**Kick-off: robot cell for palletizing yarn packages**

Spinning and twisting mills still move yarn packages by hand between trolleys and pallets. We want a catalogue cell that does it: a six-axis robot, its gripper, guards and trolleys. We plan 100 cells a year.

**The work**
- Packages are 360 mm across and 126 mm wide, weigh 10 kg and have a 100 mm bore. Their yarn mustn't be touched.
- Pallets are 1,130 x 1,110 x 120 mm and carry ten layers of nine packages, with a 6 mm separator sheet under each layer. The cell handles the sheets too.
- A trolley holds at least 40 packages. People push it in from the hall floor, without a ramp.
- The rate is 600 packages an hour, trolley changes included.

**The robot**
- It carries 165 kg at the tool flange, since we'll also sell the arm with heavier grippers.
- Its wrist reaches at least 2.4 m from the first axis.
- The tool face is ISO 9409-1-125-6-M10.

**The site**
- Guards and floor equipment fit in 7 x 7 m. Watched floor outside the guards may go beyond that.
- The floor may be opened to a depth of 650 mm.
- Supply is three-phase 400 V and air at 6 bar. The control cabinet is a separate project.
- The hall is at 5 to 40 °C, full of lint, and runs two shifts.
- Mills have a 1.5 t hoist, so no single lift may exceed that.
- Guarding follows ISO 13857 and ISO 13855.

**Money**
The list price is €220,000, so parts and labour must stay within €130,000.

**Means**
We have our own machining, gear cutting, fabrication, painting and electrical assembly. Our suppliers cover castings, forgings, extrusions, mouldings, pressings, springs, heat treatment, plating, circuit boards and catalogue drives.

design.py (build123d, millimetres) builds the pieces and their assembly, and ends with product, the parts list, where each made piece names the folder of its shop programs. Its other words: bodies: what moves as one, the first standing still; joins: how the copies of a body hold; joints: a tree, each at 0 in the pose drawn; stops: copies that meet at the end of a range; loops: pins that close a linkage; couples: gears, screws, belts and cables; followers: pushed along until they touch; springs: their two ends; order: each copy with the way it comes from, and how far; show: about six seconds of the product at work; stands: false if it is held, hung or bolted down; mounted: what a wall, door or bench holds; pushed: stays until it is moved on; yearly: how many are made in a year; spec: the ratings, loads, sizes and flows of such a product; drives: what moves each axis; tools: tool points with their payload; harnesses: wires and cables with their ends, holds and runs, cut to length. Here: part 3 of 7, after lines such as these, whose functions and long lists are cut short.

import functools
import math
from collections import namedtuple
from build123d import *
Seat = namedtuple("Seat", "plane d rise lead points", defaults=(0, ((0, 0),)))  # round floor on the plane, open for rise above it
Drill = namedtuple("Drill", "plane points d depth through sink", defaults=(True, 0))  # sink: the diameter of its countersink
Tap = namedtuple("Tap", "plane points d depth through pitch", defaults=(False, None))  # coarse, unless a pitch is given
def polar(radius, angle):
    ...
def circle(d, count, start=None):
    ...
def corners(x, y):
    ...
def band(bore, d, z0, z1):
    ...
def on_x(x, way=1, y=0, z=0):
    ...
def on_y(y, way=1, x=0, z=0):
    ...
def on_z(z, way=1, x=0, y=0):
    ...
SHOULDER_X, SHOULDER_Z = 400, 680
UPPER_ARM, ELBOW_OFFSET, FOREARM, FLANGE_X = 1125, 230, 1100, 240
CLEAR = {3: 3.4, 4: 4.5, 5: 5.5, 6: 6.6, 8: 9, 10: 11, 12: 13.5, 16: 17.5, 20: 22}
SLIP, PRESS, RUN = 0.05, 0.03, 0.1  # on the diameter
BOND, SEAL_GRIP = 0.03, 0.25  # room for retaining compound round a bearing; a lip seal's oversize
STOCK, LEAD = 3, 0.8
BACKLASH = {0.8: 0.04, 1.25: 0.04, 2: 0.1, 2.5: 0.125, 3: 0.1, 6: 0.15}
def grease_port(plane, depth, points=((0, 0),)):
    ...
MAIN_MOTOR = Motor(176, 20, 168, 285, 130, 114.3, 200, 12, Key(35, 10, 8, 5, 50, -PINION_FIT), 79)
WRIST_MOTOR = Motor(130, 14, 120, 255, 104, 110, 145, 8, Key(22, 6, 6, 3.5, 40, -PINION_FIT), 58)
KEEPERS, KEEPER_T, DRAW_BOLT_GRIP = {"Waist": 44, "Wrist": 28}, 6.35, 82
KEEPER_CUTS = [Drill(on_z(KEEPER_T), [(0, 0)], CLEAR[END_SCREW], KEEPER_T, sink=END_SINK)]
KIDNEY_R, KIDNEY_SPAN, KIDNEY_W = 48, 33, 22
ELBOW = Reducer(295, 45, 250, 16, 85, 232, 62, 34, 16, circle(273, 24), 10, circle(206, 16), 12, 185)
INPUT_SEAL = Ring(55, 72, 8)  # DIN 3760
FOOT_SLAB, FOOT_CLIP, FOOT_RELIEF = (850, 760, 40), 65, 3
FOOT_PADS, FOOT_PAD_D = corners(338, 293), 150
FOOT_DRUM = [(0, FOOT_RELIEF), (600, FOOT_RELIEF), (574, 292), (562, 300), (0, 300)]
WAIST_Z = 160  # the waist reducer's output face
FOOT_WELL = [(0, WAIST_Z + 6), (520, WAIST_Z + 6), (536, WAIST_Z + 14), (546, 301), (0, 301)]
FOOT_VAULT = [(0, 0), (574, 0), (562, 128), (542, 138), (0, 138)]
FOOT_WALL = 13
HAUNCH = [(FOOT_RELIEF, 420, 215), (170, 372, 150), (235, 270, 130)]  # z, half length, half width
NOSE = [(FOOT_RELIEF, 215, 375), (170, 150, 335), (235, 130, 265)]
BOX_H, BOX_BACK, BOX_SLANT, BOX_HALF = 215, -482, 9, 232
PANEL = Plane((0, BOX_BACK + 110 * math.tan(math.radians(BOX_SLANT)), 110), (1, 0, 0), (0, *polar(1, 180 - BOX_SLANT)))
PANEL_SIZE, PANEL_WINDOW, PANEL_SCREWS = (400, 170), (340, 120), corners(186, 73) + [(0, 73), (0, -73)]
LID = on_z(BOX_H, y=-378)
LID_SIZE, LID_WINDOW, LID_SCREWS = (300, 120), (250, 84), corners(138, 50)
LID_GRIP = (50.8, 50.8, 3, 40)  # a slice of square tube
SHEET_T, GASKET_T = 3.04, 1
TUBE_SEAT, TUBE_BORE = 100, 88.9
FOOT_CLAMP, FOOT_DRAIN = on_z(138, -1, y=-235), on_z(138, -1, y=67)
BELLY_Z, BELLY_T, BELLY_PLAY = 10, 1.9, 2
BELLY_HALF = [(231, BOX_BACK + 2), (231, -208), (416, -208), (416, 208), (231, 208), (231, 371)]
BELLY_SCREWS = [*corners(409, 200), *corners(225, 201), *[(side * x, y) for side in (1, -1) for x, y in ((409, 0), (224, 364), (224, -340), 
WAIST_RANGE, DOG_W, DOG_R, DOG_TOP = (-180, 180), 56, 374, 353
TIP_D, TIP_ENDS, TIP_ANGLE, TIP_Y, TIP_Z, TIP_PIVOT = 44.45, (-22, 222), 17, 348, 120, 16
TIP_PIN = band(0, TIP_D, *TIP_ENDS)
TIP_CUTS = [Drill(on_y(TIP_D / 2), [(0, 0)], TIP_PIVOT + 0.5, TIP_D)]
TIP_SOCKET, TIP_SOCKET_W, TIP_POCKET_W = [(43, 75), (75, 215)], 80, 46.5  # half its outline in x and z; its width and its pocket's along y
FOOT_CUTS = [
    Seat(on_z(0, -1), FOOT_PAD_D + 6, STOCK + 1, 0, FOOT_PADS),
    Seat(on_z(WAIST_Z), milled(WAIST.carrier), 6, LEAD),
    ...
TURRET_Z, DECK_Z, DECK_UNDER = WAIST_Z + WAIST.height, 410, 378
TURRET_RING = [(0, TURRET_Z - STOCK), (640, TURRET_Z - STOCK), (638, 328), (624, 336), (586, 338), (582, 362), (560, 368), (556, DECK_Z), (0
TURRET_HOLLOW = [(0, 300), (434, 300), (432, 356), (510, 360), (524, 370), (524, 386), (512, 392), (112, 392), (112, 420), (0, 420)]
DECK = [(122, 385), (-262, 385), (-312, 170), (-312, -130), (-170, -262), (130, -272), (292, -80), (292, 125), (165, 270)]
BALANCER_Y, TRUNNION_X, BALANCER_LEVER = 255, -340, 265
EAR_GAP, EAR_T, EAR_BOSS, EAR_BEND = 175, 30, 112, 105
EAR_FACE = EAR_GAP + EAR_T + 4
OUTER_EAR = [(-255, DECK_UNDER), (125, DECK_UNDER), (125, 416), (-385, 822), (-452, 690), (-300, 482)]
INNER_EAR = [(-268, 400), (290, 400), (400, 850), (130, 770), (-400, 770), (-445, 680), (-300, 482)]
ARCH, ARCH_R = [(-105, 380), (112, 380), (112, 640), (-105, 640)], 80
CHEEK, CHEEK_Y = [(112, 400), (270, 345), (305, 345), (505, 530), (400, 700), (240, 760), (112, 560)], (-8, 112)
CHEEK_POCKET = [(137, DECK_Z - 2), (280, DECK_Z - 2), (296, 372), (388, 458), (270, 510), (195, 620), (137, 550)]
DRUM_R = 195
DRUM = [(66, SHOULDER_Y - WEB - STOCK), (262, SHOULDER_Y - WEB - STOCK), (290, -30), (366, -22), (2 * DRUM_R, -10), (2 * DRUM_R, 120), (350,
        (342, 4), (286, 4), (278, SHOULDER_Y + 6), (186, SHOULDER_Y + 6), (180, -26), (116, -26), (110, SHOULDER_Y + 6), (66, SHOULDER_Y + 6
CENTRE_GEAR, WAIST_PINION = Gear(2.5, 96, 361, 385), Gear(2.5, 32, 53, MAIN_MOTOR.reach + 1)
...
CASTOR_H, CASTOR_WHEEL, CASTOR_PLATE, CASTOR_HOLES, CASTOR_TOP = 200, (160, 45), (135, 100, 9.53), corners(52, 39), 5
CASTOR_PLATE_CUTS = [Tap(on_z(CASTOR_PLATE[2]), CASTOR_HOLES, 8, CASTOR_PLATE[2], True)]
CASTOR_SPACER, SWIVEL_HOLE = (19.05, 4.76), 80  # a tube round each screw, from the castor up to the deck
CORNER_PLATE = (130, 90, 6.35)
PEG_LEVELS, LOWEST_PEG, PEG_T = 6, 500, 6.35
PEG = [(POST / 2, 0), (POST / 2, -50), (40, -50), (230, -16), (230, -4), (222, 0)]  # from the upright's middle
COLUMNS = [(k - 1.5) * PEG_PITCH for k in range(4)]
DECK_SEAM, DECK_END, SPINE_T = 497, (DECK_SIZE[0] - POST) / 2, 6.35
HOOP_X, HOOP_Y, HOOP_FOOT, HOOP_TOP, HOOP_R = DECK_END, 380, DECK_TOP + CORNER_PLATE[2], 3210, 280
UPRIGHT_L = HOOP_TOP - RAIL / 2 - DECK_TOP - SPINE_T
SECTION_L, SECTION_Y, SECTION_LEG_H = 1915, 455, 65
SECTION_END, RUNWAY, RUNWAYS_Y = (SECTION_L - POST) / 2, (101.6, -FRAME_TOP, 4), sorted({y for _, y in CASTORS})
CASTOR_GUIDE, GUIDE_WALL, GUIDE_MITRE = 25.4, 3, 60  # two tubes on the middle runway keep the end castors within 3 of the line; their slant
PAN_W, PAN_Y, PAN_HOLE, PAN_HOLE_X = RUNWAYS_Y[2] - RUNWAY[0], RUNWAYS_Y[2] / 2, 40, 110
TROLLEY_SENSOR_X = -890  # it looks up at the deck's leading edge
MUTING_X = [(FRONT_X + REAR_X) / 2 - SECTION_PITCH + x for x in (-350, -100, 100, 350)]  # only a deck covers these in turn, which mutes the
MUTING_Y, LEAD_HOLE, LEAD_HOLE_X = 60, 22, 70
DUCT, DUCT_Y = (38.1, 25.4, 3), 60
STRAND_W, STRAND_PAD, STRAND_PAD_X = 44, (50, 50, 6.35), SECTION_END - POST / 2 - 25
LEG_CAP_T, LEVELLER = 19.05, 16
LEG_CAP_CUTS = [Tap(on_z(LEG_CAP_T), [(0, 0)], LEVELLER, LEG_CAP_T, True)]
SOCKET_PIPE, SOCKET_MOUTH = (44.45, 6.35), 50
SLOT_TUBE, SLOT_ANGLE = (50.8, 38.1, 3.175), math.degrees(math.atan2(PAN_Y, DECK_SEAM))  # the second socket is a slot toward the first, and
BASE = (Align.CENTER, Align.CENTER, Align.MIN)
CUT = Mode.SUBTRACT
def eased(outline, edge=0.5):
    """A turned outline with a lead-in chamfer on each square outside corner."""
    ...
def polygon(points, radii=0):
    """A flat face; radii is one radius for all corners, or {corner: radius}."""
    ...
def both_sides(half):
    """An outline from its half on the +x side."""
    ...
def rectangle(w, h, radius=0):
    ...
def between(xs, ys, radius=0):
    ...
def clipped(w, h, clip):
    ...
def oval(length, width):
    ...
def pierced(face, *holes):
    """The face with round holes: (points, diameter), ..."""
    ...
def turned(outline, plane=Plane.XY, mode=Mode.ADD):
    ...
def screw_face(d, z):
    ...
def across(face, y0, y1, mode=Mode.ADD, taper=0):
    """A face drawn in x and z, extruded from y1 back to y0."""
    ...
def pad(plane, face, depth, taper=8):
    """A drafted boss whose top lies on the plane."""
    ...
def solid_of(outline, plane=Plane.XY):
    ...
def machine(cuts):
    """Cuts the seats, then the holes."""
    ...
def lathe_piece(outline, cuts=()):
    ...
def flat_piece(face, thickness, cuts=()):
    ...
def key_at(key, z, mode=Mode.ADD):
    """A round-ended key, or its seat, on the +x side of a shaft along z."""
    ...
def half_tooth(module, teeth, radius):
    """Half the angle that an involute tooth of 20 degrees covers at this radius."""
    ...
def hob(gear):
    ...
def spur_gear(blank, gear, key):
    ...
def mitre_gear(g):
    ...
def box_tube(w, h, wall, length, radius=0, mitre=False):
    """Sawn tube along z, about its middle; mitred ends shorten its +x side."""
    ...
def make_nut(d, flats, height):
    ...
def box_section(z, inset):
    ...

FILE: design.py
def haunch(rows, inset=0):
    """The foot's sloping shoulders; with an inset, the room under them."""
    levels = [rows[0][0] - inset, rows[1][0] - inset / 2, rows[2][0] - inset]
    return loft([on_z(z) * rectangle(2 * (x - inset), 2 * (y - inset), 20) for z, (_, x, y) in zip(levels, rows)], ruled=True)


def belly_outline(play=0):
    return polygon(both_sides([(x + play, y + play * math.copysign(1, y)) for x, y in BELLY_HALF]), 10)


def stop_socket(mode):
    across(polygon(both_sides(TIP_SOCKET), 8), TIP_Y - TIP_SOCKET_W / 2, TIP_Y + TIP_SOCKET_W / 2, mode)


def stop_pocket():
    """The tipped pin lies along either wall."""
    walls = [((z - TIP_Z) * math.tan(math.radians(TIP_ANGLE)) + TIP_D / 2 / math.cos(math.radians(TIP_ANGLE)), z) for z in (TIP_Z + 25, TIP_SOCKET[1][1] + 1)]
    across(polygon(both_sides([(walls[0][0], TIP_SOCKET[0][1] + FOOT_WALL), *walls])), TIP_Y - TIP_POCKET_W / 2, TIP_Y + TIP_POCKET_W / 2, CUT)


@functools.cache
def foot_room():
    with BuildPart() as room:
        haunch(HAUNCH, FOOT_WALL)
        haunch(NOSE, FOOT_WALL)
        loft([box_section(-FOOT_WALL, FOOT_WALL), box_section(BOX_H - FOOT_WALL, FOOT_WALL)])
        turned([(0, 138), (574, 138), (570, 301), (0, 301)], mode=CUT)
        turned(FOOT_VAULT)
        turned(band(0, TUBE_SEAT - 2 * STOCK, 130, WAIST_Z + 6))
        extrude(PANEL.offset(30) * rectangle(*PANEL_WINDOW, 12), -50)
        extrude(LID.offset(20) * rectangle(*LID_WINDOW, 12), -40)
        extrude(belly_outline(BELLY_PLAY), BELLY_Z)
        stop_socket(CUT)
    return room.part


@functools.cache
def foot_skin():
    with BuildPart() as skin:
        extrude(on_z(FOOT_RELIEF) * clipped(*FOOT_SLAB[:2], FOOT_CLIP), FOOT_SLAB[2] - FOOT_RELIEF, taper=3)
        turned(FOOT_DRUM)
        haunch(HAUNCH)
        haunch(NOSE)
        loft([box_section(FOOT_RELIEF, 0), box_section(BOX_H, 0)])
        for x, y in FOOT_PADS:
            turned([(0, -STOCK), (FOOT_PAD_D - 4, -STOCK), (FOOT_PAD_D, FOOT_RELIEF), (0, FOOT_RELIEF)], on_z(0, 1, x, y))
        stop_socket(Mode.ADD)
        stop_pocket()
        turned(FOOT_WELL, mode=CUT)
    return skin.part


def make_foot():
    with BuildPart() as piece:
        add(foot_skin())
        add(foot_room(), mode=CUT)
        machine(FOOT_CUTS)
    return piece.part


def make_waist_stop_pin():
    return lathe_piece(TIP_PIN, TIP_CUTS)


def make_belly_plate():
    return flat_piece(pierced(belly_outline(), (BELLY_SCREWS, CLEAR[5]), ([(0, FOOT_DRAIN.origin.Y)], CORE_HOLE_D)), BELLY_T)


def make_belly_gasket():
    with BuildPart() as piece:
        extrude(pierced(belly_outline(), (BELLY_SCREWS, CLEAR[5])), GASKET_T)
        extrude(belly_outline(-18), GASKET_T, mode=CUT)
    return piece.part


def outer_ear():
    """The deck's wing, which sweeps up into the balancer's outer bracket."""
    y0, y1 = BALANCER_Y + EAR_GAP, BALANCER_Y + EAR_GAP + EAR_T
    section = polygon([(200, DECK_UNDER), (y1, DECK_UNDER), (y1, 850), (y0, 850), (y0, DECK_Z), (200, DECK_Z)], {1: EAR_BEND, 4: EAR_BEND - EAR_T})
    with BuildPart() as ear:
        extrude(on_x(0) * section, 500, both=True)
        across(polygon(OUTER_EAR, {3: 68, 4: 68, 5: 120}), 190, y1 + 10, Mode.INTERSECT)
    return ear.part


@functools.cache
def turret_casting():
    wall = BALANCER_Y - EAR_GAP
    lowest = Plane(Pos(TRUNNION_X, BALANCER_Y, SHOULDER_Z) * Rot(0, 90 + math.degrees(math.asin(BALANCER_LEVER / (SHOULDER_X - TRUNNION_X))), 0))
    with BuildPart() as belly:
        turned([(0, 200), (CAN_D + 38, 200), (382, 280), (382, 397), (0, 397)], lowest)
        split(bisect_by=on_z(DECK_Z - 8), keep=Keep.BOTTOM)
    with BuildPart() as casting:
        across(polygon(INNER_EAR, {3: 300, 4: 70, 5: 70, 6: 120}), wall - EAR_T, wall)
        across(polygon(ARCH, {2: ARCH_R, 3: ARCH_R}), 0, wall + 1, CUT)
        across(polygon(CHEEK, {6: 100}), *CHEEK_Y)
        across(polygon(CHEEK_POCKET, 12), CHEEK_Y[0] - 1, CHEEK_Y[1] - 26, CUT)
        for face in TURRET_CLAMPS:  # the second leads the harness over the stop pin
            pad(face, rectangle(*CLAMP_PAD, 6), 36, 2)
        turned(band(0, 2 * DRUM_R - 10, -60, 130), on_y(0, 1, SHOULDER_X, SHOULDER_Z), CUT)
        turned(DRUM, on_y(0, 1, SHOULDER_X, SHOULDER_Z))
        turned(TURRET_RING)
        pad(on_z(DOG_TOP), between((-DOG_R, -280), (-DOG_W / 2, DOG_W / 2), 4), DOG_TOP - TURRET_Z - 1, 1)
        extrude(on_z(DECK_UNDER + 6) * polygon(DECK, 40), DECK_Z - DECK_UNDER - 6)
        add(outer_ear())
        pad(WAIST_MOTOR.offset(STOCK), rectangle(MAIN_MOTOR.flange + 4, MAIN_MOTOR.flange + 4, 16), 40, 4)
        for face in EAR_FACES:
            turned([(0, -6), (EAR_BOSS + 4, -6), (EAR_BOSS, STOCK), (0, STOCK)], face)
        for face in FORK_PADS:
            pad(face, rectangle(*FORK_PAD, 6), 10)
        for face in BUFFER_FACES:
            extrude(face * Pos(-14, 0) * rectangle(*BUFFER_LUG[:2], 6), -BUFFER_LUG[2])
        turned(TURRET_HOLLOW, mode=CUT)
        add(belly.part)
        turned([(0, 100), (CAN_D + 14, 100), (CAN_D + 14, 280), (358, 295), (358, 385), (0, 385)], lowest, CUT)  # the can dips into this trough
        turned(band(0, 86, -90, 10), WAIST_MOTOR, CUT)
    return casting.part


def make_turret():
    with BuildPart() as piece:
        add(turret_casting())
        machine(TURRET_CUTS + TURRET_FIXTURE)
    return piece.part


def make_cable_tube():
    return lathe_piece(CABLE_TUBE)


def make_centre_gear():
    return spur_gear(CENTRE_BLANK, CENTRE_GEAR, SLEEVE_KEY)


def make_waist_pinion():
    return spur_gear(WAIST_PINION_BLANK, WAIST_PINION, MAIN_MOTOR.key)


def keeper_face(size):
    with BuildSketch() as sketch:
        Circle(KEEPERS[size] / 2)
    return sketch.sketch


def make_waist_keeper():
    return flat_piece(keeper_face("Waist"), KEEPER_T, KEEPER_CUTS)


# ================================================================== upper arm
def arm_section(row, wall=0):
    z, inner, outer, y0, y1 = row[0], row[1] - wall, row[2] - wall, row[3] + wall, row[4] - wall
    half = [(inner - ARM_EDGE, y0), (inner, y0 + ARM_EDGE), (outer, y1 - ARM_EDGE), (outer - ARM_EDGE, y1)]
    return on_z(z) * polygon([(0, y0 - ARM_CROWN), *half, (0, y1 + ARM_CROWN), *[(-x, y) for x, y in half[::-1]]])


def lug_face():
    top, tip, low = (-BALANCER_LEVER + polar(LUG_R, 130)[0], polar(LUG_R, 130)[1]), (-BALANCER_LEVER - LUG_R, 0), (-BALANCER_LEVER, -LUG_R)
    with BuildSketch() as sketch:
        with BuildLine():
            ThreePointArc(LUG_ROOT, LUG_HOLLOW, top)
            ThreePointArc(top, tip, low)
            Polyline(low, (-100, -LUG_R), (-100, LUG_ROOT[1]), LUG_ROOT)
        make_face()
    return sketch.sketch


def fork(gap):
    across(between((-400, FORK_FLOOR), FORK_Z), BALANCER_Y - gap / 2, BALANCER_Y + gap / 2, CUT)


@functools.cache
def arm_skin():
    with BuildPart() as skin:
        loft([arm_section(row) for row in ARM_ROWS[:ARM_CREASE + 1]])
        loft([arm_section(row) for row in ARM_ROWS[ARM_CREASE:]])
        extrude(on_y(LUG_Y, -1) * lug_face(), HEEL_SLOPE[0][0] - 2 - LUG_Y, dir=(0, 1, 0))
        extrude(on_x(0) * polygon(HEEL_SLOPE), 400, both=True, mode=CUT)
        across(polygon(HEEL_UNDER, {2: 500}), ARM_HUB[-1][1] - 4, 460, CUT)
        turned(ARM_HUB, on_y(0))
        turned(ARM_HEAD, on_y(0, 1, 0, UPPER_ARM))
        turned(ARM_HEAD_DISH, on_y(0, 1, 0, UPPER_ARM), CUT)
        turned(ARM_HEAD_DISC, on_y(0, 1, 0, UPPER_ARM))
        fork(FORK_GAP - 2 * STOCK)
        pad(on_y(ELBOW_DOG_Y, -1, 0, UPPER_ARM - ELBOW_STOP_R), polygon(ELBOW_DOG, dict.fromkeys(range(4), 6)), 62, 1)
        turned(STOP_BOSS, STOP_FACE)
        turned(STOP_CORE, STOP_FACE, CUT)
        for face in ARM_PADS:
            pad(face, oval(*ARM_PAD), 16, 3)
        for face in ARM_CLAMPS:
            pad(face, rectangle(*CLAMP_PAD, 6), 14)
        pad(ARM_BRACKET, Pos(BRACKET_SCREWS[0][0], 0) * rectangle(*CLAMP_PAD[::-1], 6), 14)
        for face in CORE_HOLES:
            turned([(0, 0), (CORE_HOLE_D + 26, 0), (CORE_HOLE_D + 32, -13), (0, -13)], face)
        turned(ARM_HUB_RECESS, on_y(0), CUT)
        turned(ARM_HEAD_RECESS, on_y(0, 1, 0, UPPER_ARM), CUT)
    return skin.part


@functools.cache
def arm_room():
    first = (95, 170, 146, 155, 360)  # stays behind the reducer's recess and the heel
    with BuildPart() as room:
        for outline, y in HEEL_HOLLOWS:
            across(polygon(outline, 8), y, HEEL_SLOPE[0][0] - 2 * ARM_WALL)
        extrude(on_x(0, 1, -ARM_WALL - 2) * polygon(HEEL_SLOPE), 400, both=True, mode=CUT)
        loft([arm_section(row, ARM_WALL) for row in [first, (180, 150, 128, 168, 388), *ARM_ROWS[3:10]]])
        turned(ARM_HEAD_WALL, on_y(0, 1, 0, UPPER_ARM), CUT)
        turned(ARM_HUB_HOLLOW, on_y(0))
        for face in CORE_HOLES:
            turned(band(0, CORE_HOLE_D - 2 * STOCK, -40, 50), face)
    return room.part


def make_upper_arm():
    with BuildPart() as piece:
        add(arm_skin())
        add(arm_room(), mode=CUT)
        fork(FORK_GAP)
        machine(ARM_CUTS + ARM_FIXTURE)
    return piece.part


def make_stop_pin():
    return lathe_piece(STOP_PIN)


def make_core_plug():
    d = CORE_HOLE_D  # its ribs are 1 larger when free, and are drawn squeezed
    return solid_of([(0, 3), (d + 6, 3), (d + 10, 0), (d, 0), (d, -10), (d - 2, -12), (d - 5, -12), (d - 5, 0), (0, 0)])


# ================================================================== balancer
CAN_CUTS = [
    *[Seat(on_x(way * 136, way), TRUNNION_D, 18) for way in (1, -1)],
    *[Drill(on_y(CAN_D / 2, 1, 0, z), [(0, 0)], 20, CAN_WALL + 1) for z in LIFTING_AT],
]
CAN_RING_CUTS = [Tap(on_z(CAN_FRONT), CAP_HOLES, 8, 25, True)]
CAN_END_CUTS = [Tap(on_z(CAN_END[0][1], -1), COVER_HOLES, 6, 15, True)]
CAN_COVER_CUTS = [Drill(on_z(CAN_COVER[0][1], -1), COVER_HOLES, CLEAR[6], 8)]
CAN_CAP_CUTS = [Drill(on_z(CAN_FRONT + 20), CAP_HOLES, CLEAR[8], 20), *grease_port(ROD_GREASE, 22)]
ROD_BUSH_CUTS = [Drill(on_x(way * ROD_BUSH_D / 2, way, 0, ROD_GREASE_Z), [(0, 0)], 4, 5) for way in (1, -1)]
PISTON_CUTS = [Drill(on_z(PISTON[-1][1]), circle(80, 2), 12, PISTON[-1][1] - PISTON[0][1])]  # the air passes here
TRUNNION_PIN_CUTS = [Drill(on_z(10), PIN_HOLES, CLEAR[8], 10)]
EYE_PIN_CUTS = [Drill(on_z(6), circle(54, 3, 0), CLEAR[6], 6)]
LIFTING_BOSS_CUTS = [Tap(on_z(170), [(0, 0)], 12, 15)]


def grease_way(head, d, bush, side):
    return [grease_port(on_z(head), 0)[0], Drill(on_z(head), [(0, 0)], 8, head - bush + 3, False), Drill(on_x(side * d / 2, side, 0, bush), [(0, 0)], 4, d / 2 - 3)]


TRUNNION_GREASE = grease_way(10, PIN_D, 158 - EAR_FACE, 1)
EYE_GREASE = grease_way(6, EYE_PIN_D, BALANCER_Y - LUG_FACE.origin.Y, -1)


def make_balancer_can():
    with BuildPart() as piece:
        turned(band(CAN_BORE, CAN_D, CAN_BACK, CAN_FRONT))
        machine(CAN_CUTS)
    return piece.part


def make_can_ring():
    return lathe_piece(CAN_RING, CAN_RING_CUTS)


def make_can_end():
    return lathe_piece(CAN_END, CAN_END_CUTS)


def make_can_cover():
    return lathe_piece(CAN_COVER, CAN_COVER_CUTS)


def make_can_cap():
    return lathe_piece(CAN_CAP, CAN_CAP_CUTS)


def make_trunnion():
    return lathe_piece(TRUNNION)


def make_trunnion_bush():
    return lathe_piece(TRUNNION_BUSH)


def make_trunnion_pin():
    return lathe_piece(TRUNNION_PIN, TRUNNION_PIN_CUTS + TRUNNION_GREASE)


def make_lifting_boss():
    return lathe_piece(LIFTING_BOSS, LIFTING_BOSS_CUTS)


def make_rod_bush():
    (inner, *ends), (outer, *_) = ROD_BUSH_GROOVES
    with BuildPart() as piece:
        turned(eased(ROD_BUSH))
        turned(band(0, inner, *ends), mode=CUT)
        turned(band(outer, ROD_BUSH_D + 1, *ends), mode=CUT)
        machine(ROD_BUSH_CUTS)
    return piece.part


def make_rod_wiper():
    """Lip and jacket are drawn free, so that they press on rod and bore."""
    bore, d, w = ROD_WIPER
    return solid_of([(bore + 3, 0), (d + SEAL_GRIP, 0), (d + SEAL_GRIP, w), (bore + 4, w), (bore + 1, w + 2), (bore - 0.8, w + 2), (bore + 3, w - 2)])


def make_guide_band():
    """Its slanted joint isn't drawn."""
    return solid_of(band(GUIDE_BAND.bore, GUIDE_BAND.d, RUN, GUIDE_BAND.width - RUN))

def make_balancer_rod():
    flats, length = ROD_FLATS
    with BuildPart() as piece:
        turned(eased(ROD))
        with Locations((flats, 0, ROD_FLATS_Z), (-flats, 0, ROD_FLATS_Z)):
            Box(flats, ROD_D, length, mode=CUT)
    return piece.part


def make_spring_plate():
    return lathe_piece(PISTON, PISTON_CUTS)


def make_outer_spring():
    wire, d, _ = SPRINGS["outer"]
    return solid_of(band(d - 2 * wire, d, 0, SPRING_FITTED["outer"]))


def make_inner_spring():
    wire, d, _ = SPRINGS["inner"]
    return solid_of(band(d - 2 * wire, d, 0, SPRING_FITTED["inner"]))


def rod_eye_face():
    with BuildSketch() as sketch:
        with BuildLine():
            ThreePointArc(polar(EYE_R, -100), (EYE_R, 0), polar(EYE_R, 100))
            Polyline(polar(EYE_R, 100), (-EYE_NECK, 28), (-EYE_NECK, -28), polar(EYE_R, -100))
        make_face()
    return sketch.sketch


def make_rod_eye():
    with BuildPart() as piece:
        extrude(rod_eye_face(), EYE_W / 2, both=True)
        machine(EYE_CUTS)
    return piece.part


def make_eye_bush():
    return lathe_piece(EYE_BUSH)


def make_eye_pin():
    return lathe_piece(EYE_PIN, EYE_PIN_CUTS + EYE_GREASE)


# ================================================================== elbow housing and forearm
@functools.cache
def elbow_skin():
    with BuildSketch() as side:
        Circle(SIDE_R)
        add(polygon(SIDE_PLATE, {1: 150, 5: 60}))
    with BuildPart() as skin:
        across(between((GEARBOX_X[0] - 8, GEARBOX_X[1]), GEARBOX_Z, GEARBOX_R), *GEARBOX_Y, taper=1)
        across(side.sketch, SIDE_Y - STOCK, GEARBOX_Y[1], taper=1.5)
        loft([on_y(y, -1) * between((x0, x1), (z, 100), 12) for y, x0, x1, z in BELLY])
        turned([(0, 262), (262, 262), (258, FOREARM_X + STOCK), (0, FOREARM_X + STOCK)], on_x(0, 1, 0, ELBOW_OFFSET))
        turned([(0, 0), (GREASE_BOSS_D, 0), (GREASE_BOSS_D + 6, -18), (0, -18)], GREASE_BOSS)
        for face in ELBOW_PADS:
            pad(face, oval(*ELBOW_PAD), 8)
        for face, size in zip(TOP_PADS, TOP_PAD):
            pad(face, rectangle(*size, 6), 16)
        pad(ELBOW_CLAMP, rectangle(*CLAMP_PAD, 6), 20, 2)
        turned(band(0, ELBOW.pilot, SIDE_Y + 30, ELBOW_Y + 6), on_y(0))
        turned(SIDE_GROOVE, on_y(0), CUT)
        pad(ELBOW_LUG_TOP, rectangle(*ELBOW_LUG, 6), ELBOW_LUG_TOP.origin.Y - GEARBOX_Y[1] + 1, ELBOW_LUG_DRAFT)
    return skin.part


@functools.cache
def elbow_room():
    xs, ys, zs = GEARBOX_HOLLOW
    with BuildPart() as room:
        extrude(on_x(xs[0]) * between(ys, zs, 20), xs[1] - xs[0])
        loft([on_y(y, -1) * between((x0, x1), (z, 120), 8) for y, x0, x1, z in BELLY_HOLLOW], ruled=True)
        across(polygon(SIDE_HOLLOW, 8), SIDE_Y + 14, BELLY_HOLLOW[0][0] + 2)
        turned(band(0, FOREARM_PILOT - 2 * STOCK, xs[1] - 1, FOREARM_X + 10), on_x(0, 1, 0, ELBOW_OFFSET))
        turned(band(0, INPUT_SEAL.d - 2 * STOCK, SIDE_Y - 30, ELBOW_Y + 24), on_y(0))
    return room.part


def make_elbow_housing():
    with BuildPart() as piece:
        add(elbow_skin())
        add(elbow_room(), mode=CUT)
        machine(ELBOW_CUTS + ELBOW_FIXTURE)
    return piece.part


@functools.cache
def forearm_casting():
    with BuildPart() as casting:
        turned(FOREARM_CAST, on_x(0))
        for face in FOREARM_PADS:
            pad(face, rectangle(*FOREARM_PAD, 6), 18)
        turned([(0, 0.5), (34, 0), (44, -42), (0, -42)], ROLL_GREASE)
    return casting.part


def make_forearm():
    with BuildPart() as piece:
        add(forearm_casting())
        turned([*FOREARM_REAR, (70, 250), (260, 250)], on_x(0), CUT)
        turned([*FOREARM_FRONT, (70, 790), (240, 790)], on_x(0), CUT)
        turned(screw_face(*FOREARM_SCREW_FACE), on_x(0), CUT)
        machine(FOREARM_CUTS)
    return piece.part


# ================================================================== wrist
def keyed_shaft(outline, key, places, teeth=None):
    with BuildPart() as piece:
        turned(eased(outline))
        for z in places:
            key_at(key, z, CUT)
        if teeth:
            hob(teeth)
    return piece.part


def make_roll_shaft():
    return keyed_shaft(SHAFTS["roll"], SHAFT_KEYS["roll"], KEYS_X["roll"])


def make_bend_shaft():
    return keyed_shaft(SHAFTS["bend"], SHAFT_KEYS["bend"], KEYS_X["bend"], spline("bend", SHAFT_END["bend"]))


def make_flange_shaft():
    return keyed_shaft(SHAFTS["flange"], SHAFT_KEYS["flange"], KEYS_X["flange"], spline("flange", SHAFT_END["flange"]))


def make_bend_stub():
    return keyed_shaft(STUBS["bend"], SHAFT_KEYS["bend"], [STUB_KEYS_Z["bend"]], spline("bend", STUB_END["bend"]))


def make_flange_stub():
    return keyed_shaft(STUBS["flange"], SHAFT_KEYS["flange"], [STUB_KEYS_Z["flange"]], spline("flange", STUB_END["flange"]))


def spline_bore(axis):
    """The broached outline of a coupling, centred by the flanks."""
    m, n = SPLINES[axis]
    flank = [(r, half_tooth(m, n, r) + math.degrees(BACKLASH[m] / (m * n))) for r in (m * (n / 2 + k) for k in (-0.5, 0, 0.6, 1.2))]
    tooth = [(r, -a) for r, a in flank] + flank[::-1]
    return [polar(r, k * 360 / n + a) for k in range(n) for r, a in tooth]


def coupling(axis):
    with BuildPart() as piece:
        turned(coupling_blank(axis))
        extrude(polygon(spline_bore(axis)), COUPLING_L, mode=CUT)
    return piece.part


def coupling_blank(axis):
    (m, n), (bore, d) = SPLINES[axis], COUPLING_TUBES[axis]
    mouth = m * (n + 2.8)  # it leads the stub in
    return eased([(bore, 0), (d, 0), (d, COUPLING_L), (mouth, COUPLING_L), (bore, COUPLING_L - (mouth - bore) / 2)])


def make_bend_coupling():
    return coupling("bend")


def make_flange_coupling():
    return coupling("flange")


def make_cross_shaft():
    return keyed_shaft(CROSS_SHAFT, SHAFT_KEYS["flange"], CROSS_KEYS_Z)


def make_roll_wheel():
    return spur_gear(WHEEL_BLANKS["roll"], WRIST_WHEEL, SHAFT_KEYS["roll"])


def make_bend_wheel():
    return spur_gear(WHEEL_BLANKS["bend"], WRIST_WHEEL, SHAFT_KEYS["bend"])


def make_flange_wheel():
    return spur_gear(WHEEL_BLANKS["flange"], WRIST_WHEEL, SHAFT_KEYS["flange"])


def make_roll_pinion():
    return spur_gear(PINION_BLANKS["roll"], PINIONS["roll"], WRIST_MOTOR.key)


def make_bend_pinion():
    return spur_gear(PINION_BLANKS["bend"], PINIONS["bend"], WRIST_MOTOR.key)


def make_flange_pinion():
    return spur_gear(PINION_BLANKS["flange"], PINIONS["flange"], WRIST_MOTOR.key)


def make_wrist_keeper():
    return flat_piece(keeper_face("Wrist"), KEEPER_T, KEEPER_CUTS)


def make_cross_gear():
    return spur_gear(CROSS_BLANK, CROSS_GEAR, SHAFT_KEYS["flange"])


def make_mitre_pinion():
    return mitre_gear(BIG_MITRE)


def make_mitre_wheel():
    return mitre_gear(MITRE_WHEEL)


def make_small_mitre():
    return mitre_gear(SMALL_MITRE)


def make_neck_cartridge():
    return lathe_piece(NECK_CARTRIDGE)


def make_cross_cartridge():
    return lathe_piece(CROSS_CARTRIDGE)


@functools.cache
def wrist_body_skin():
    with BuildPart() as skin:
        turned(WRIST_NECK, on_x(0))
        turned(WRIST_BARREL, on_y(0))
    return skin.part


@functools.cache
def wrist_body_room():
    with BuildPart() as room:
        turned(NECK_CORE, on_x(0))
        turned(BARREL_CORE, on_y(0))
    return room.part


def make_wrist_body():
    with BuildPart() as piece:
        add(wrist_body_skin())
        add(wrist_body_room(), mode=CUT)
        turned(SPIGOT_CUT, on_y(0), CUT)
        turned(screw_face(*NECK_SCREW_FACE), on_x(0), CUT)
        machine(WRIST_BODY_CUTS)
    return piece.part


def case_face(radius=CASE_R):
    return Pos(CROSS_X / 2, 0) * oval(CROSS_X + 2 * radius, 2 * radius)


@functools.cache
def wrist_housing_skin():
    (x0, x1), half = CHEEK_PAD
    roof = [(-CASE_BACK, 0), (-CASE_BACK - 1.6, 90), (-CASE_RIM - 2.4, 90), (-CASE_RIM - 4, 0), (-CASE_RIM - 2.4, -90), (-CASE_BACK - 1.6, -90)]
    with BuildPart() as skin:
        across(case_face(), -CASE_RIM - 5, 1 - CASE_BACK)
        extrude(on_x(0) * polygon(roof), 300, both=True, mode=Mode.INTERSECT)  # draft of the gear case
        turned(POT, on_x(0))
        turned(SEAL_BOSS, on_y(0))
        extrude(between((CROSS_X, FLANGE_CASE_X + 1), (-CASE_BACK - 6, -50)), 36, both=True, taper=2)
        turned(BEVEL_BOX, on_y(0, 1, CROSS_X))
        extrude(between((x0, x1), (40, CHEEK_Y0 + STOCK)), half, both=True, taper=1)
    return skin.part


@functools.cache
def wrist_housing_room():
    with BuildPart() as room:
        across(case_face(CASE_POCKET_R), -CASE_RIM - 40, -CASE_FLOOR - 2)
        turned(BEVEL_CORE, on_y(0, 1, CROSS_X))
        turned(POT_CORE, on_x(0))
    return room.part


def make_wrist_housing():
    with BuildPart() as piece:
        add(wrist_housing_skin())
        add(wrist_housing_room(), mode=CUT)
        machine(WRIST_HOUSING_CUTS)
    return piece.part


def cheek_face():
    (_, end), half = CHEEK_PAD
    with BuildSketch() as sketch:
        with BuildLine():
            ThreePointArc(polar(CHEEK_R, 75), (-CHEEK_R, 0), polar(CHEEK_R, -75))
            FilletPolyline(polar(CHEEK_R, -75), (end, -half), (end, half), polar(CHEEK_R, 75), radius=10)
        make_face()
    return sketch.sketch


def make_wrist_cheek():
    with BuildPart() as piece:
        extrude(cheek_face(), CHEEK_T, dir=(0, 0, 1))
        chamfer(piece.edges().group_by(Axis.Z)[-1], 2)
        with BuildSketch(on_z(CHEEK_GRIP)):
            with PolarLocations(0, 3):
                SlotArc(Edge.make_circle(KIDNEY_R, start_angle=-KIDNEY_SPAN, end_angle=KIDNEY_SPAN), KIDNEY_W)
        extrude(amount=CHEEK_T, mode=CUT)
        machine([*CHEEK_CUTS, CHEEK_ZERO])
    return piece.part


def make_gear_cover():
    with BuildPart() as piece:
        extrude(case_face(), COVER_T)
        chamfer(piece.edges().group_by(Axis.Z)[-1], 1)
        machine(COVER_CUTS)
    return piece.part


def make_cover_gasket():
    with BuildPart() as piece:
        extrude(pierced(case_face(), (COVER_SCREWS, CLEAR[6])), GASKET_T)
        extrude(case_face(CASE_POCKET_R), GASKET_T, mode=CUT)
    return piece.part


def make_tool_flange():
    return lathe_piece(TOOL_FLANGE, [*TOOL_FLANGE_CUTS, TOOL_ZERO])


# ================================================================== gripper
def make_adapter():
    return lathe_piece(ADAPTER, ADAPTER_CUTS)


def make_gripper_plate():
    return flat_piece(rectangle(*PLATE[:2]), PLATE[2], PLATE_CUTS)


def make_cup_bar():
    return flat_piece(pierced(rectangle(*CUP_BAR[:2], 12), (BAR_HOLES, 7), ([(x, 0) for x, _ in CUPS[:2]], NOSE_HOLE)), CUP_BAR[2])


def jaw_section(play):
    return polygon([(-7 - play, -1), (7 + play, -1), (7 + play, 5 - play), (11 + play, 5 - play), (11 + play, 12 + play), (-11 - play, 12 + play), (-11 - play, 5 - play),
                    (-7 - play, 5 - play)])


def make_chuck_body():
    """Three-jaw air chuck with a centre pusher; it hangs from z = 0."""
    with BuildPart() as piece:
        turned(eased(band(0, CHUCK_D, -CHUCK_H, 0), 1.5))
        turned([(0, -6), (25, -6), (25, -14 - PUSH_STROKE), (12 + RUN, -14 - PUSH_STROKE), (12 + RUN, -CHUCK_H), (0, -CHUCK_H)], mode=CUT)
        for angle in JAW_ANGLES:
            extrude(Plane(Rot(0, 0, angle) * on_x(12, 1, 0, -CHUCK_H).location) * jaw_section(SLIP), 22 + JAW_STROKE, mode=CUT)
        machine([Drill(on_z(0), CHUCK_HOLES, CLEAR[6], CHUCK_H), Seat(on_z(-CHUCK_GRIP, -1), 11, CHUCK_H, 0, [(x, -y) for x, y in CHUCK_HOLES])])
    return piece.part


def make_chuck_jaw():
    with BuildPart() as piece:
        extrude(on_x(12) * jaw_section(0), 22)
        extrude(on_z(-0.5) * between((14, 58), (-11, 11), 2), 0.5 - JAW_DROP)
        machine([Tap(on_z(-JAW_DROP, -1), [(JAW_R, 0)], 8, 13, True)])
    return piece.part


def make_chuck_pusher():
    with BuildPart() as piece:
        turned([(0, -6), (25 - RUN, -6), (25 - RUN, -14), (12, -14), (12, PUSH_Z), (0, PUSH_Z)])
        machine([Tap(on_z(PUSH_Z, -1), [(0, 0)], 6, 14)])
    return piece.part


def make_finger():
    flats, length = FINGER_FLATS
    with BuildPart() as piece:
        turned(eased(FINGER))
        with Locations((flats, 0, FINGER_FLATS_Z), (-flats, 0, FINGER_FLATS_Z)):
            Box(flats, 30, length, mode=CUT)
    return piece.part


def make_finger_pad():
    return solid_of(band(FINGER_PAD.bore, FINGER_PAD.d, 0, PAD_L))


def make_push_ring():
    with BuildPart() as piece:
        with BuildSketch():
            Circle(PUSH_RING_D / 2)
            Circle(CLEAR[6] / 2, mode=CUT)
            with PolarLocations(JAW_R + JAW_STROKE / 2, 3, JAW_ANGLES[0]):
                SlotCenterToCenter(JAW_STROKE, PUSH_SLOT, mode=CUT)
        extrude(amount=PUSH_RING_T)
    return piece.part


def air_barrel(stroke):
    """ISO 6432, bore 25: shoulder on z = 0, nose downward."""
    back = BARREL_L + stroke
    with BuildPart() as piece:
        turned([(AIR_ROD + RUN, -22), (NOSE_D, -22), (NOSE_D, 0), (30, 0), (30, END_CAP), (26.5, END_CAP), (26.5, back - END_CAP), (30, back - END_CAP), (30, back), (0, back),
                (0, back - END_CAP), (25, back - END_CAP), (25, END_CAP), (AIR_ROD + RUN, END_CAP)])
        extrude(on_x(-8, 1, 0, back + 12) * pierced(polygon(corners(12, 12), {0: 11, 1: 11}), ([(0, 0)], 8)), 16)
    return piece.part

def air_rod(out):
    """Rod and piston, with the piston's face on z = 0; it stands so far out of its barrel's shoulder when the piston meets the front cap."""
    return solid_of([(0, -END_CAP - out), (AIR_ROD, -END_CAP - out), (AIR_ROD, 0), (25 - RUN, 0), (25 - RUN, BARREL_L - 2 * END_CAP), (0, BARREL_L - 2 * END_CAP)])


def make_cylinder_barrel():
    return air_barrel(CUP_STROKE)


def make_cylinder_rod():
    return air_rod(AIR_ROD_OUT + CUP_STROKE)


def make_spreader_barrel():
    return air_barrel(SPREAD)


def make_spreader_rod():
    return air_rod(AIR_ROD_OUT + SPREAD)


def angle_section(leg, wall):
    return polygon([(0, 0), (leg, 0), (leg, wall), (wall, wall), (wall, leg), (0, leg)])


def make_spreader_bracket():
    return flat_piece(angle_section(ANGLE_LEG, ANGLE_WALL), ANGLE_L, ANGLE_CUTS)


def track_section(play):
    w, waist, h = TRACK[0] / 2 + play, 6.3 + play, TRACK[2]
    half = [(w, 0), (w, 0.45 * h), (waist, 0.58 * h), (waist, 0.68 * h), (w, 0.8 * h), (w, h + play)]
    return polygon(half + [(-x, z) for x, z in half[::-1]])


def make_guide_rail():
    _, length, h = TRACK
    with BuildPart() as piece:
        across(track_section(0), -length / 2, length / 2)
        machine([Seat(on_z(TRACK_GRIP), 6, h, 0, TRACK_HOLES), Drill(on_z(h), TRACK_HOLES, 3.5, h)])
    return piece.part


def make_guide_carriage():
    w, length, h = CARRIAGE
    with BuildPart() as piece:
        extrude(on_z(4) * rectangle(w, 43.4), h - 4)
        extrude(on_z(4) * rectangle(w - 1, length), h - 4.6)  # end caps
        across(track_section(RUN), -length, length, CUT)
        machine([Seat(on_z(h - 4), 3, 5, 0, CARRIAGE_HOLES)])
    return piece.part


def make_chuck_slide():
    return flat_piece(between(SLIDE_X, SLIDE_Y), SLIDE_T, SLIDE_CUTS)


def make_chuck_spacer():
    return lathe_piece(CHUCK_SPACER, CHUCK_SPACER_CUTS)


def make_cup_holder():
    return lathe_piece(CUP_HOLDER, HOLDER_CUTS)


def make_suction_cup():
    return solid_of([(4, 10), (10, 10), (10, 0), (26, 0), (26, -12), (44, -16), (48, -26), (CUP_D, 2 - CUP_H), (CUP_D, -CUP_H), (CUP_D - 6, -CUP_H), (40, -31), (4, -31)])


def make_valve_terminal():
    """Six valves and an ejector on one rail; it hangs from z = 0."""
    w, length, h = VALVES
    with BuildPart() as piece:
        extrude(rectangle(w, length, 3), -10)
        for y in (-72, 72):
            extrude(Pos(0, y) * rectangle(w, 128, 2), -h)
        machine([Drill(on_z(0), VALVE_HOLES, CLEAR[6], 10)])
    return piece.part


def make_package_sensor():
    w, length, h = SENSOR
    with BuildPart() as piece:
        extrude(pierced(rectangle(w, length, 3), (SENSOR_HOLES, CLEAR[4])), -6)
        extrude(rectangle(w, w, 3), -h)
    return piece.part


# ================================================================== sockets, board and cable clamps
def panel_face():
    with BuildSketch() as sketch:
        add(pierced(rectangle(*PANEL_SIZE, 8), (PANEL_SCREWS, CLEAR[6]), (SOCKET_BOLTS + EARTH_BAR_BOLTS, CLEAR[4]), ([AIR_AT, BUS_AT], 16.4)))
        with Locations(POWER_AT, SIGNAL_AT):
            RectangleRounded(SOCKET_HOLE[0] + 1, SOCKET_HOLE[1] + 1, 2, mode=CUT)
    return sketch.sketch


def make_connector_panel():
    return flat_piece(panel_face(), SHEET_T)


def make_foot_lid():
    return flat_piece(pierced(rectangle(*LID_SIZE, 8), (LID_SCREWS, CLEAR[6]), (BOARD_HOLES, CLEAR[3])), SHEET_T)


def make_lid_grip():
    return box_tube(*LID_GRIP)


def gasket(size, window, screws):
    with BuildPart() as piece:
        extrude(pierced(rectangle(*size, 8), (screws, CLEAR[6])), GASKET_T)
        extrude(rectangle(*window, 12), GASKET_T, mode=CUT)
    return piece.part


def make_panel_gasket():
    return gasket(PANEL_SIZE, PANEL_WINDOW, PANEL_SCREWS)


def make_lid_gasket():
    return gasket(LID_SIZE, LID_WINDOW, LID_SCREWS)


def make_panel_socket():
    with BuildPart() as piece:
        extrude(pierced(rectangle(*SOCKET_FLANGE, 4), (SOCKET_SCREWS, CLEAR[4])), 4)
        extrude(on_z(-SOCKET_IN) * rectangle(*SOCKET_HOLE, 4), SOCKET_IN + 20)
        extrude(on_z(8) * rectangle(SOCKET_HOLE[0] - 8, SOCKET_HOLE[1] - 8, 2), 20, mode=CUT)
    return piece.part


def make_earth_bar():
    """It lies on z = 0, along y; the wires go in along x."""
    (w, length, h), (head_d, head_h) = EARTH_BAR, EARTH_WAY_HEAD
    with BuildPart() as piece:
        extrude(pierced(rectangle(w, length), (EARTH_BAR_HOLES, 4)), h)
        with Locations(on_x(0, z=h / 2)), GridLocations(EARTH_WAY_PITCH, 0, EARTH_WAYS, 1):
            Cylinder(EARTH_WAY_D / 2, w, mode=CUT)
        with Locations(on_z(h)), GridLocations(0, EARTH_WAY_PITCH, 1, EARTH_WAYS):
            Cylinder(head_d / 2, head_h, align=BASE)
    return piece.part


def make_bulkhead(kind):
    d, length = BULKHEADS[kind]
    return solid_of([(8, -14), (d, -14), (d, 0), (d + 6, 0), (d + 6, 5), (d - 2, 5), (d - 2, length), (8, length)])


def make_dress_bracket():
    """An angle for the user's fittings: it stands on z = 0, its upright along +z."""
    (foot, width, height), t = BRACKET, SHEET_T
    with BuildPart() as piece:
        across(polygon([(-foot, 0), (0, 0), (0, height), (-t, height), (-t, t), (-foot, t)], {1: 2 * t + 1, 4: t + 1}), -width / 2, width / 2)
        machine([Drill(on_z(t), BRACKET_SCREWS, CLEAR[8], t), Drill(on_x(0, 1, *BRACKET_HOLE_AT), [(0, 0)], BRACKET_HOLE, t)])
    return piece.part


def make_standoff():
    return make_nut(3, 5.5, STANDOFF)


def make_encoder_board():
    return flat_piece(pierced(rectangle(*BOARD[:2]), (BOARD_HOLES, 3.2), (CELL_HOLDER_PEGS, 2.65)), BOARD[2])


def clamp_height(name):
    return CLAMPS[name][0] + 2 * CLAMP_RIM


def make_clamp(name):
    (bore, holes), height = CLAMPS[name], clamp_height(name)
    with BuildPart() as piece:
        extrude(pierced(rectangle(2 * holes[1][0] + 16, CLAMP_W, 5), (holes, CLEAR[6])), height)
        turned([(0, -CLAMP_W / 2), (bore + 4, -CLAMP_W / 2), (bore, 3 - CLAMP_W / 2), (bore, CLAMP_W / 2 - 3), (bore + 4, CLAMP_W / 2), (0, CLAMP_W / 2)],
               on_y(0, 1, 0, height / 2), CUT)
    return piece.part


# ================================================================== fence, trolleys and conveyor
def fence_post(height, levels):
    with BuildPart() as piece:
        add(box_tube(POST, POST, POST_WALL, height - POST_FOOT[2] - 2))
        machine(post_cuts(height, levels))
    return piece.part


def make_fence_post():
    return fence_post(FENCE_H, sum(TABS_Z, SCANNER_HOLES_Z))


def make_tall_post():
    return fence_post(REAR_H, sum(TALL_TABS_Z, ()))


def make_panel_tab():
    return flat_piece(pierced(between(TAB_X, (-TAB_W / 2, TAB_W / 2), 4), ([(0, 0)], 8)), TAB_T)


def make_light_curtain(swivel=0):
    """It lies on z = 0, along y, with a lug at each end."""
    w, h = CURTAIN
    with BuildPart() as piece:
        extrude(pierced(rectangle(w, CURTAIN_L + 24), ([(0, CURTAIN_L / 2), (0, -CURTAIN_L / 2)], CLEAR[6])), TAB_T)
        extrude(Plane(Pos(0, 0, TAB_T / 2) * Rot(0, swivel, 0)) * rectangle(w, CURTAIN_L - 30), h - TAB_T / 2)
    return piece.part


def make_floor_scanner():
    """Its bracket lies on y = 0, and z counts from the floor; the optics hang under the housing."""
    w, depth, h = SCANNER
    holes, neck = [(0, z) for z in SCANNER_HOLES_Z], SCANNER_TOP - h + SCANNER_HEAD
    with BuildPart() as piece:
        across(pierced(between((-POST / 2, POST / 2), (neck, holes[1][1] + 15), 4), (holes, CLEAR[6])), 0, TAB_T)
        extrude(on_z(neck) * polygon([(w / 2, TAB_T), (w / 2, depth), (-w / 2, depth), (-w / 2, TAB_T)], {1: 45, 2: 45}), h - SCANNER_HEAD)
        turned([(0, 0), (72, 0), (94, 8 - SCANNER_HEAD), (94, -SCANNER_HEAD), (0, -SCANNER_HEAD)], on_z(neck, 1, 0, depth - w / 2 + 4))
    return piece.part


def make_post_cap():
    with BuildPart() as piece:
        extrude(rectangle(POST, POST), 2)
        extrude(rectangle(POST - 2 * POST_WALL, POST - 2 * POST_WALL), -14)
    return piece.part


def make_post_foot():
    return flat_piece(pierced(rectangle(*POST_FOOT[:2], 8), (corners(55, 55), 13)), POST_FOOT[2])


def make_pit_foot():
    """The post is welded into its notch."""
    with BuildPart() as piece:
        extrude(pierced(between(*PIT_FOOT, 8), (PIT_ANCHORS, 13)), PIT_FOOT_T)
        extrude(rectangle(POST + 0.4, POST), PIT_FOOT_T, mode=CUT)
    return piece.part


def make_fence_stile():
    return box_tube(RAIL, RAIL, RAIL_WALL, RAILS_Z[2] - RAILS_Z[0] + RAIL)


def make_tall_stile():
    return box_tube(RAIL, RAIL, RAIL_WALL, TALL_RAILS_Z[2] - TALL_RAILS_Z[0] + RAIL)


def opening(bay):
    return bay - POST - 2 * RAIL


def pane_screws(bay):
    """Along each rail, from its middle."""
    return [k * (opening(BAYS[bay]) / 2 - 50) for k in (-1, 0, 1)]


def rail_cuts(bay):
    return [Tap(on_x(RAIL / 2), [(0, x) for x in pane_screws(bay)], 5, RAIL_WALL, True)] if bay in PANE_BAYS else []


def fence_rail(bay):
    with BuildPart() as piece:
        add(box_tube(RAIL, RAIL, RAIL_WALL, opening(BAYS[bay])))
        machine(rail_cuts(bay))
    return piece.part


def pane_face(bay):
    half = opening(BAYS[bay]) / 2 - 2
    return between((-half, half), PANE_Z, 6)


def pane_cuts(bay):
    return [Drill(on_z(PANE_T), [(x, z) for z in TALL_RAILS_Z for x in pane_screws(bay)], PANE_HOLE, PANE_T)]


def make_wide_pane():
    return flat_piece(pane_face("Wide"), PANE_T, pane_cuts("Wide"))


def make_rear_pane():
    return flat_piece(pane_face("Rear"), PANE_T, pane_cuts("Rear"))


def make_front_rail():
    return fence_rail("Front")


def make_return_rail():
    return fence_rail("Return")


def make_side_rail():
    return fence_rail("Side")


def make_wide_rail():
    return fence_rail("Wide")


def make_rear_rail():
    return fence_rail("Rear")


def kick_plate(bay):
    """It's welded under a panel's lower rail."""
    half = (BAYS[bay] - POST) / 2 - 2
    return flat_piece(between((-half, half), KICK_Z), SHEET_T)


def make_front_kick_plate():
    return kick_plate("Front")


def make_return_kick_plate():
    return kick_plate("Return")


def make_side_kick_plate():
    return kick_plate("Side")


def make_mesh(bay, rails=RAILS_Z):
    """Welded wire mesh, cut to one opening of a panel."""
    w, h = opening(bay), rails[1] - rails[0] - RAIL
    with BuildPart() as piece:
        with GridLocations(MESH_PITCH, 0, int(w / MESH_PITCH), 1):
            Box(MESH_WIRE, h, MESH_WIRE)
        with GridLocations(0, MESH_PITCH, 1, int(h / MESH_PITCH)):
            Box(w, MESH_WIRE, MESH_WIRE)
    return piece.part


def safety_mat(centre):
    """A mat with cut-outs for the posts that stand in it, and for their curtains' leads."""
    with BuildPart() as piece:
        with BuildSketch():
            Rectangle(*MAT[:2])
            with Locations(*[(x - centre[0], y - centre[1]) for x, y in fence_posts()]):
                Rectangle(POST_FOOT[0] + 4, POST_FOOT[1] + 4, mode=CUT)
            with Locations(*[(math.copysign(x, centre[0]) - centre[0], y + looks * (POST / 2 + GATE_LEAD) - centre[1]) for x, y, looks in GATE_POSTS]):
                SlotOverall(2 * MAT_NOTCH, MAT_NOTCH, rotation=90, mode=CUT)
        extrude(amount=MAT[2] / 2, both=True)
    return piece.part


def fence_posts():
    ends = [(round(x + polar(k * BAYS[bay], angle)[0]), round(y + polar(k * BAYS[bay], angle)[1])) for bay, (x, y), angle, _ in PANELS for k in (0, 1)]
    return [*dict.fromkeys(ends), (-FRONT_X, CURTAIN_Y), (FRONT_X, CURTAIN_Y)]


def make_front_mat():
    return safety_mat(MATS[0])


def make_rear_mat():
    return safety_mat(MATS[1])


def make_deck_beam():
    return box_tube(POST, POST, POST_WALL, DECK_SIZE[0])


def make_deck_bar():
    return box_tube(POST, POST, POST_WALL, DECK_SIZE[1] - 2 * POST)


def deck_panel(x0, x1):
    holes = [(x + u, y + v) for x, y in CASTORS for u, v in CASTOR_HOLES if x0 < x < x1]
    half = DECK_SIZE[1] / 2 - POST
    return flat_piece(pierced(between((x0 + POST / 2, x1 - POST / 2), (-half, half)), (holes, CLEAR[8])), SHEET_T)


def make_deck_sheet():
    return deck_panel(-DECK_SEAM, DECK_SEAM)


def make_end_sheet():
    return deck_panel(DECK_SEAM, DECK_END)


def make_deck_spine():
    return flat_piece(rectangle(POST, SPINE_T), 2 * COLUMNS[-1] + POST)


def make_skid():
    return box_tube(POST, SKID_H, POST_WALL, SKID_L)


def make_index_socket():
    d, wall = SOCKET_PIPE
    return solid_of(band(d - 2 * wall, d, SOCKET_MOUTH, DECK_TOP - POST))


def make_index_slot():
    return box_tube(*SLOT_TUBE, DECK_TOP - POST - SOCKET_MOUTH)


def make_corner_plate():
    return flat_piece(rectangle(*CORNER_PLATE[:2], 4), CORNER_PLATE[2])


def make_castor_spacer():
    d, wall = CASTOR_SPACER
    return solid_of(band(d - 2 * wall, d, 0, POST))


def castor_plate_face():
    return rectangle(*CASTOR_PLATE[:2], 8)


def make_castor_plate():
    return flat_piece(castor_plate_face(), CASTOR_PLATE[2], CASTOR_PLATE_CUTS)


def swivel_plate_face():
    return pierced(castor_plate_face(), ([(0, 0)], SWIVEL_HOLE))


def make_swivel_plate():
    return flat_piece(swivel_plate_face(), CASTOR_PLATE[2], CASTOR_PLATE_CUTS)


def make_castor():
    """It hangs from z = 0. The two at the ends swivel; wheel, fork and plate are one piece."""
    d, w = CASTOR_WHEEL
    with BuildPart() as piece:
        extrude(pierced(castor_plate_face(), (CASTOR_HOLES, CLEAR[8])), -CASTOR_TOP)
        for y in (-w / 2 - 8, w / 2 + 4):
            across(polygon([(-45, -CASTOR_TOP), (45, -CASTOR_TOP), (16, d / 2 - CASTOR_H - 16), (-16, d / 2 - CASTOR_H - 16)]), y, y + 4)
        turned([(0, -w / 2 - 12), (20, -w / 2 - 12), (20, -8), (d - 40, -8), (d - 36, -w / 2), (d, -w / 2), (d, w / 2), (d - 36, w / 2), (d - 40, 8), (20, 8), (20, w / 2 + 12),
                (0, w / 2 + 12)], on_y(0, 1, 0, d / 2 - CASTOR_H))
    return piece.part


def make_upright():
    return box_tube(POST, POST, POST_WALL, UPRIGHT_L)


def make_peg():
    return flat_piece(polygon(PEG), PEG_T)


def make_top_rail():
    return box_tube(POST, RAIL, POST_WALL, 2 * HOOP_X + RAIL)


def make_hoop_half():
    height = HOOP_TOP - HOOP_FOOT
    with BuildPart() as piece:
        with BuildLine(Plane.YZ):
            FilletPolyline((-HOOP_Y, 0), (-HOOP_Y, height), (-POST / 2, height), radius=HOOP_R)
        with BuildSketch(on_z(0, 1, 0, -HOOP_Y)):
            Circle(RAIL / 2)
            Circle(RAIL / 2 - RAIL_WALL, mode=CUT)
        sweep()
    return piece.part


def make_conveyor_beam():
    return box_tube(POST, POST, POST_WALL, SECTION_L)


def make_conveyor_bar():
    return box_tube(POST, POST, POST_WALL, 2 * SECTION_Y - POST)


def make_conveyor_leg():
    return box_tube(POST, POST, POST_WALL, SECTION_LEG_H)


def make_leg_cap():
    return flat_piece(rectangle(POST, POST), LEG_CAP_T, LEG_CAP_CUTS)


def make_runway():
    return box_tube(*RUNWAY, SECTION_L)


def make_castor_guide():
    half, back = CASTOR_GUIDE / 2, CASTOR_GUIDE * math.tan(math.radians(GUIDE_MITRE))
    with BuildPart() as piece:
        across(polygon([(-half, -SECTION_L / 2), (half, back - SECTION_L / 2), (half, SECTION_L / 2 - back), (-half, SECTION_L / 2)]), -half, half)
        Box(CASTOR_GUIDE - 2 * GUIDE_WALL, CASTOR_GUIDE - 2 * GUIDE_WALL, SECTION_L, mode=CUT)
    return piece.part


def pan_face():
    return pierced(rectangle(SECTION_L - POST, PAN_W), ([(PAN_HOLE_X, 0)], PAN_HOLE), ([(x + LEAD_HOLE_X, MUTING_Y) for x in MUTING_X], LEAD_HOLE))


PAN_CUTS = [Tap(on_z(SHEET_T, 1, *spot), SENSOR_HOLES, 4, SHEET_T, True) for spot in [(TROLLEY_SENSOR_X, 0), *[(x, MUTING_Y) for x in MUTING_X]]]


def make_conveyor_pan():
    return flat_piece(pan_face(), SHEET_T, PAN_CUTS)


def make_cable_duct():
    w, h, wall = DUCT
    return flat_piece(polygon([(-w / 2, 0), (w / 2, 0), (w / 2, h), (w / 2 - wall, h), (w / 2 - wall, wall), (wall - w / 2, wall), (wall - w / 2, h), (-w / 2, h)]), SECTION_L)


def make_strand_pad():
    return flat_piece(pierced(rectangle(*STRAND_PAD[:2]), ([(0, 0)], CLEAR[8])), STRAND_PAD[2])
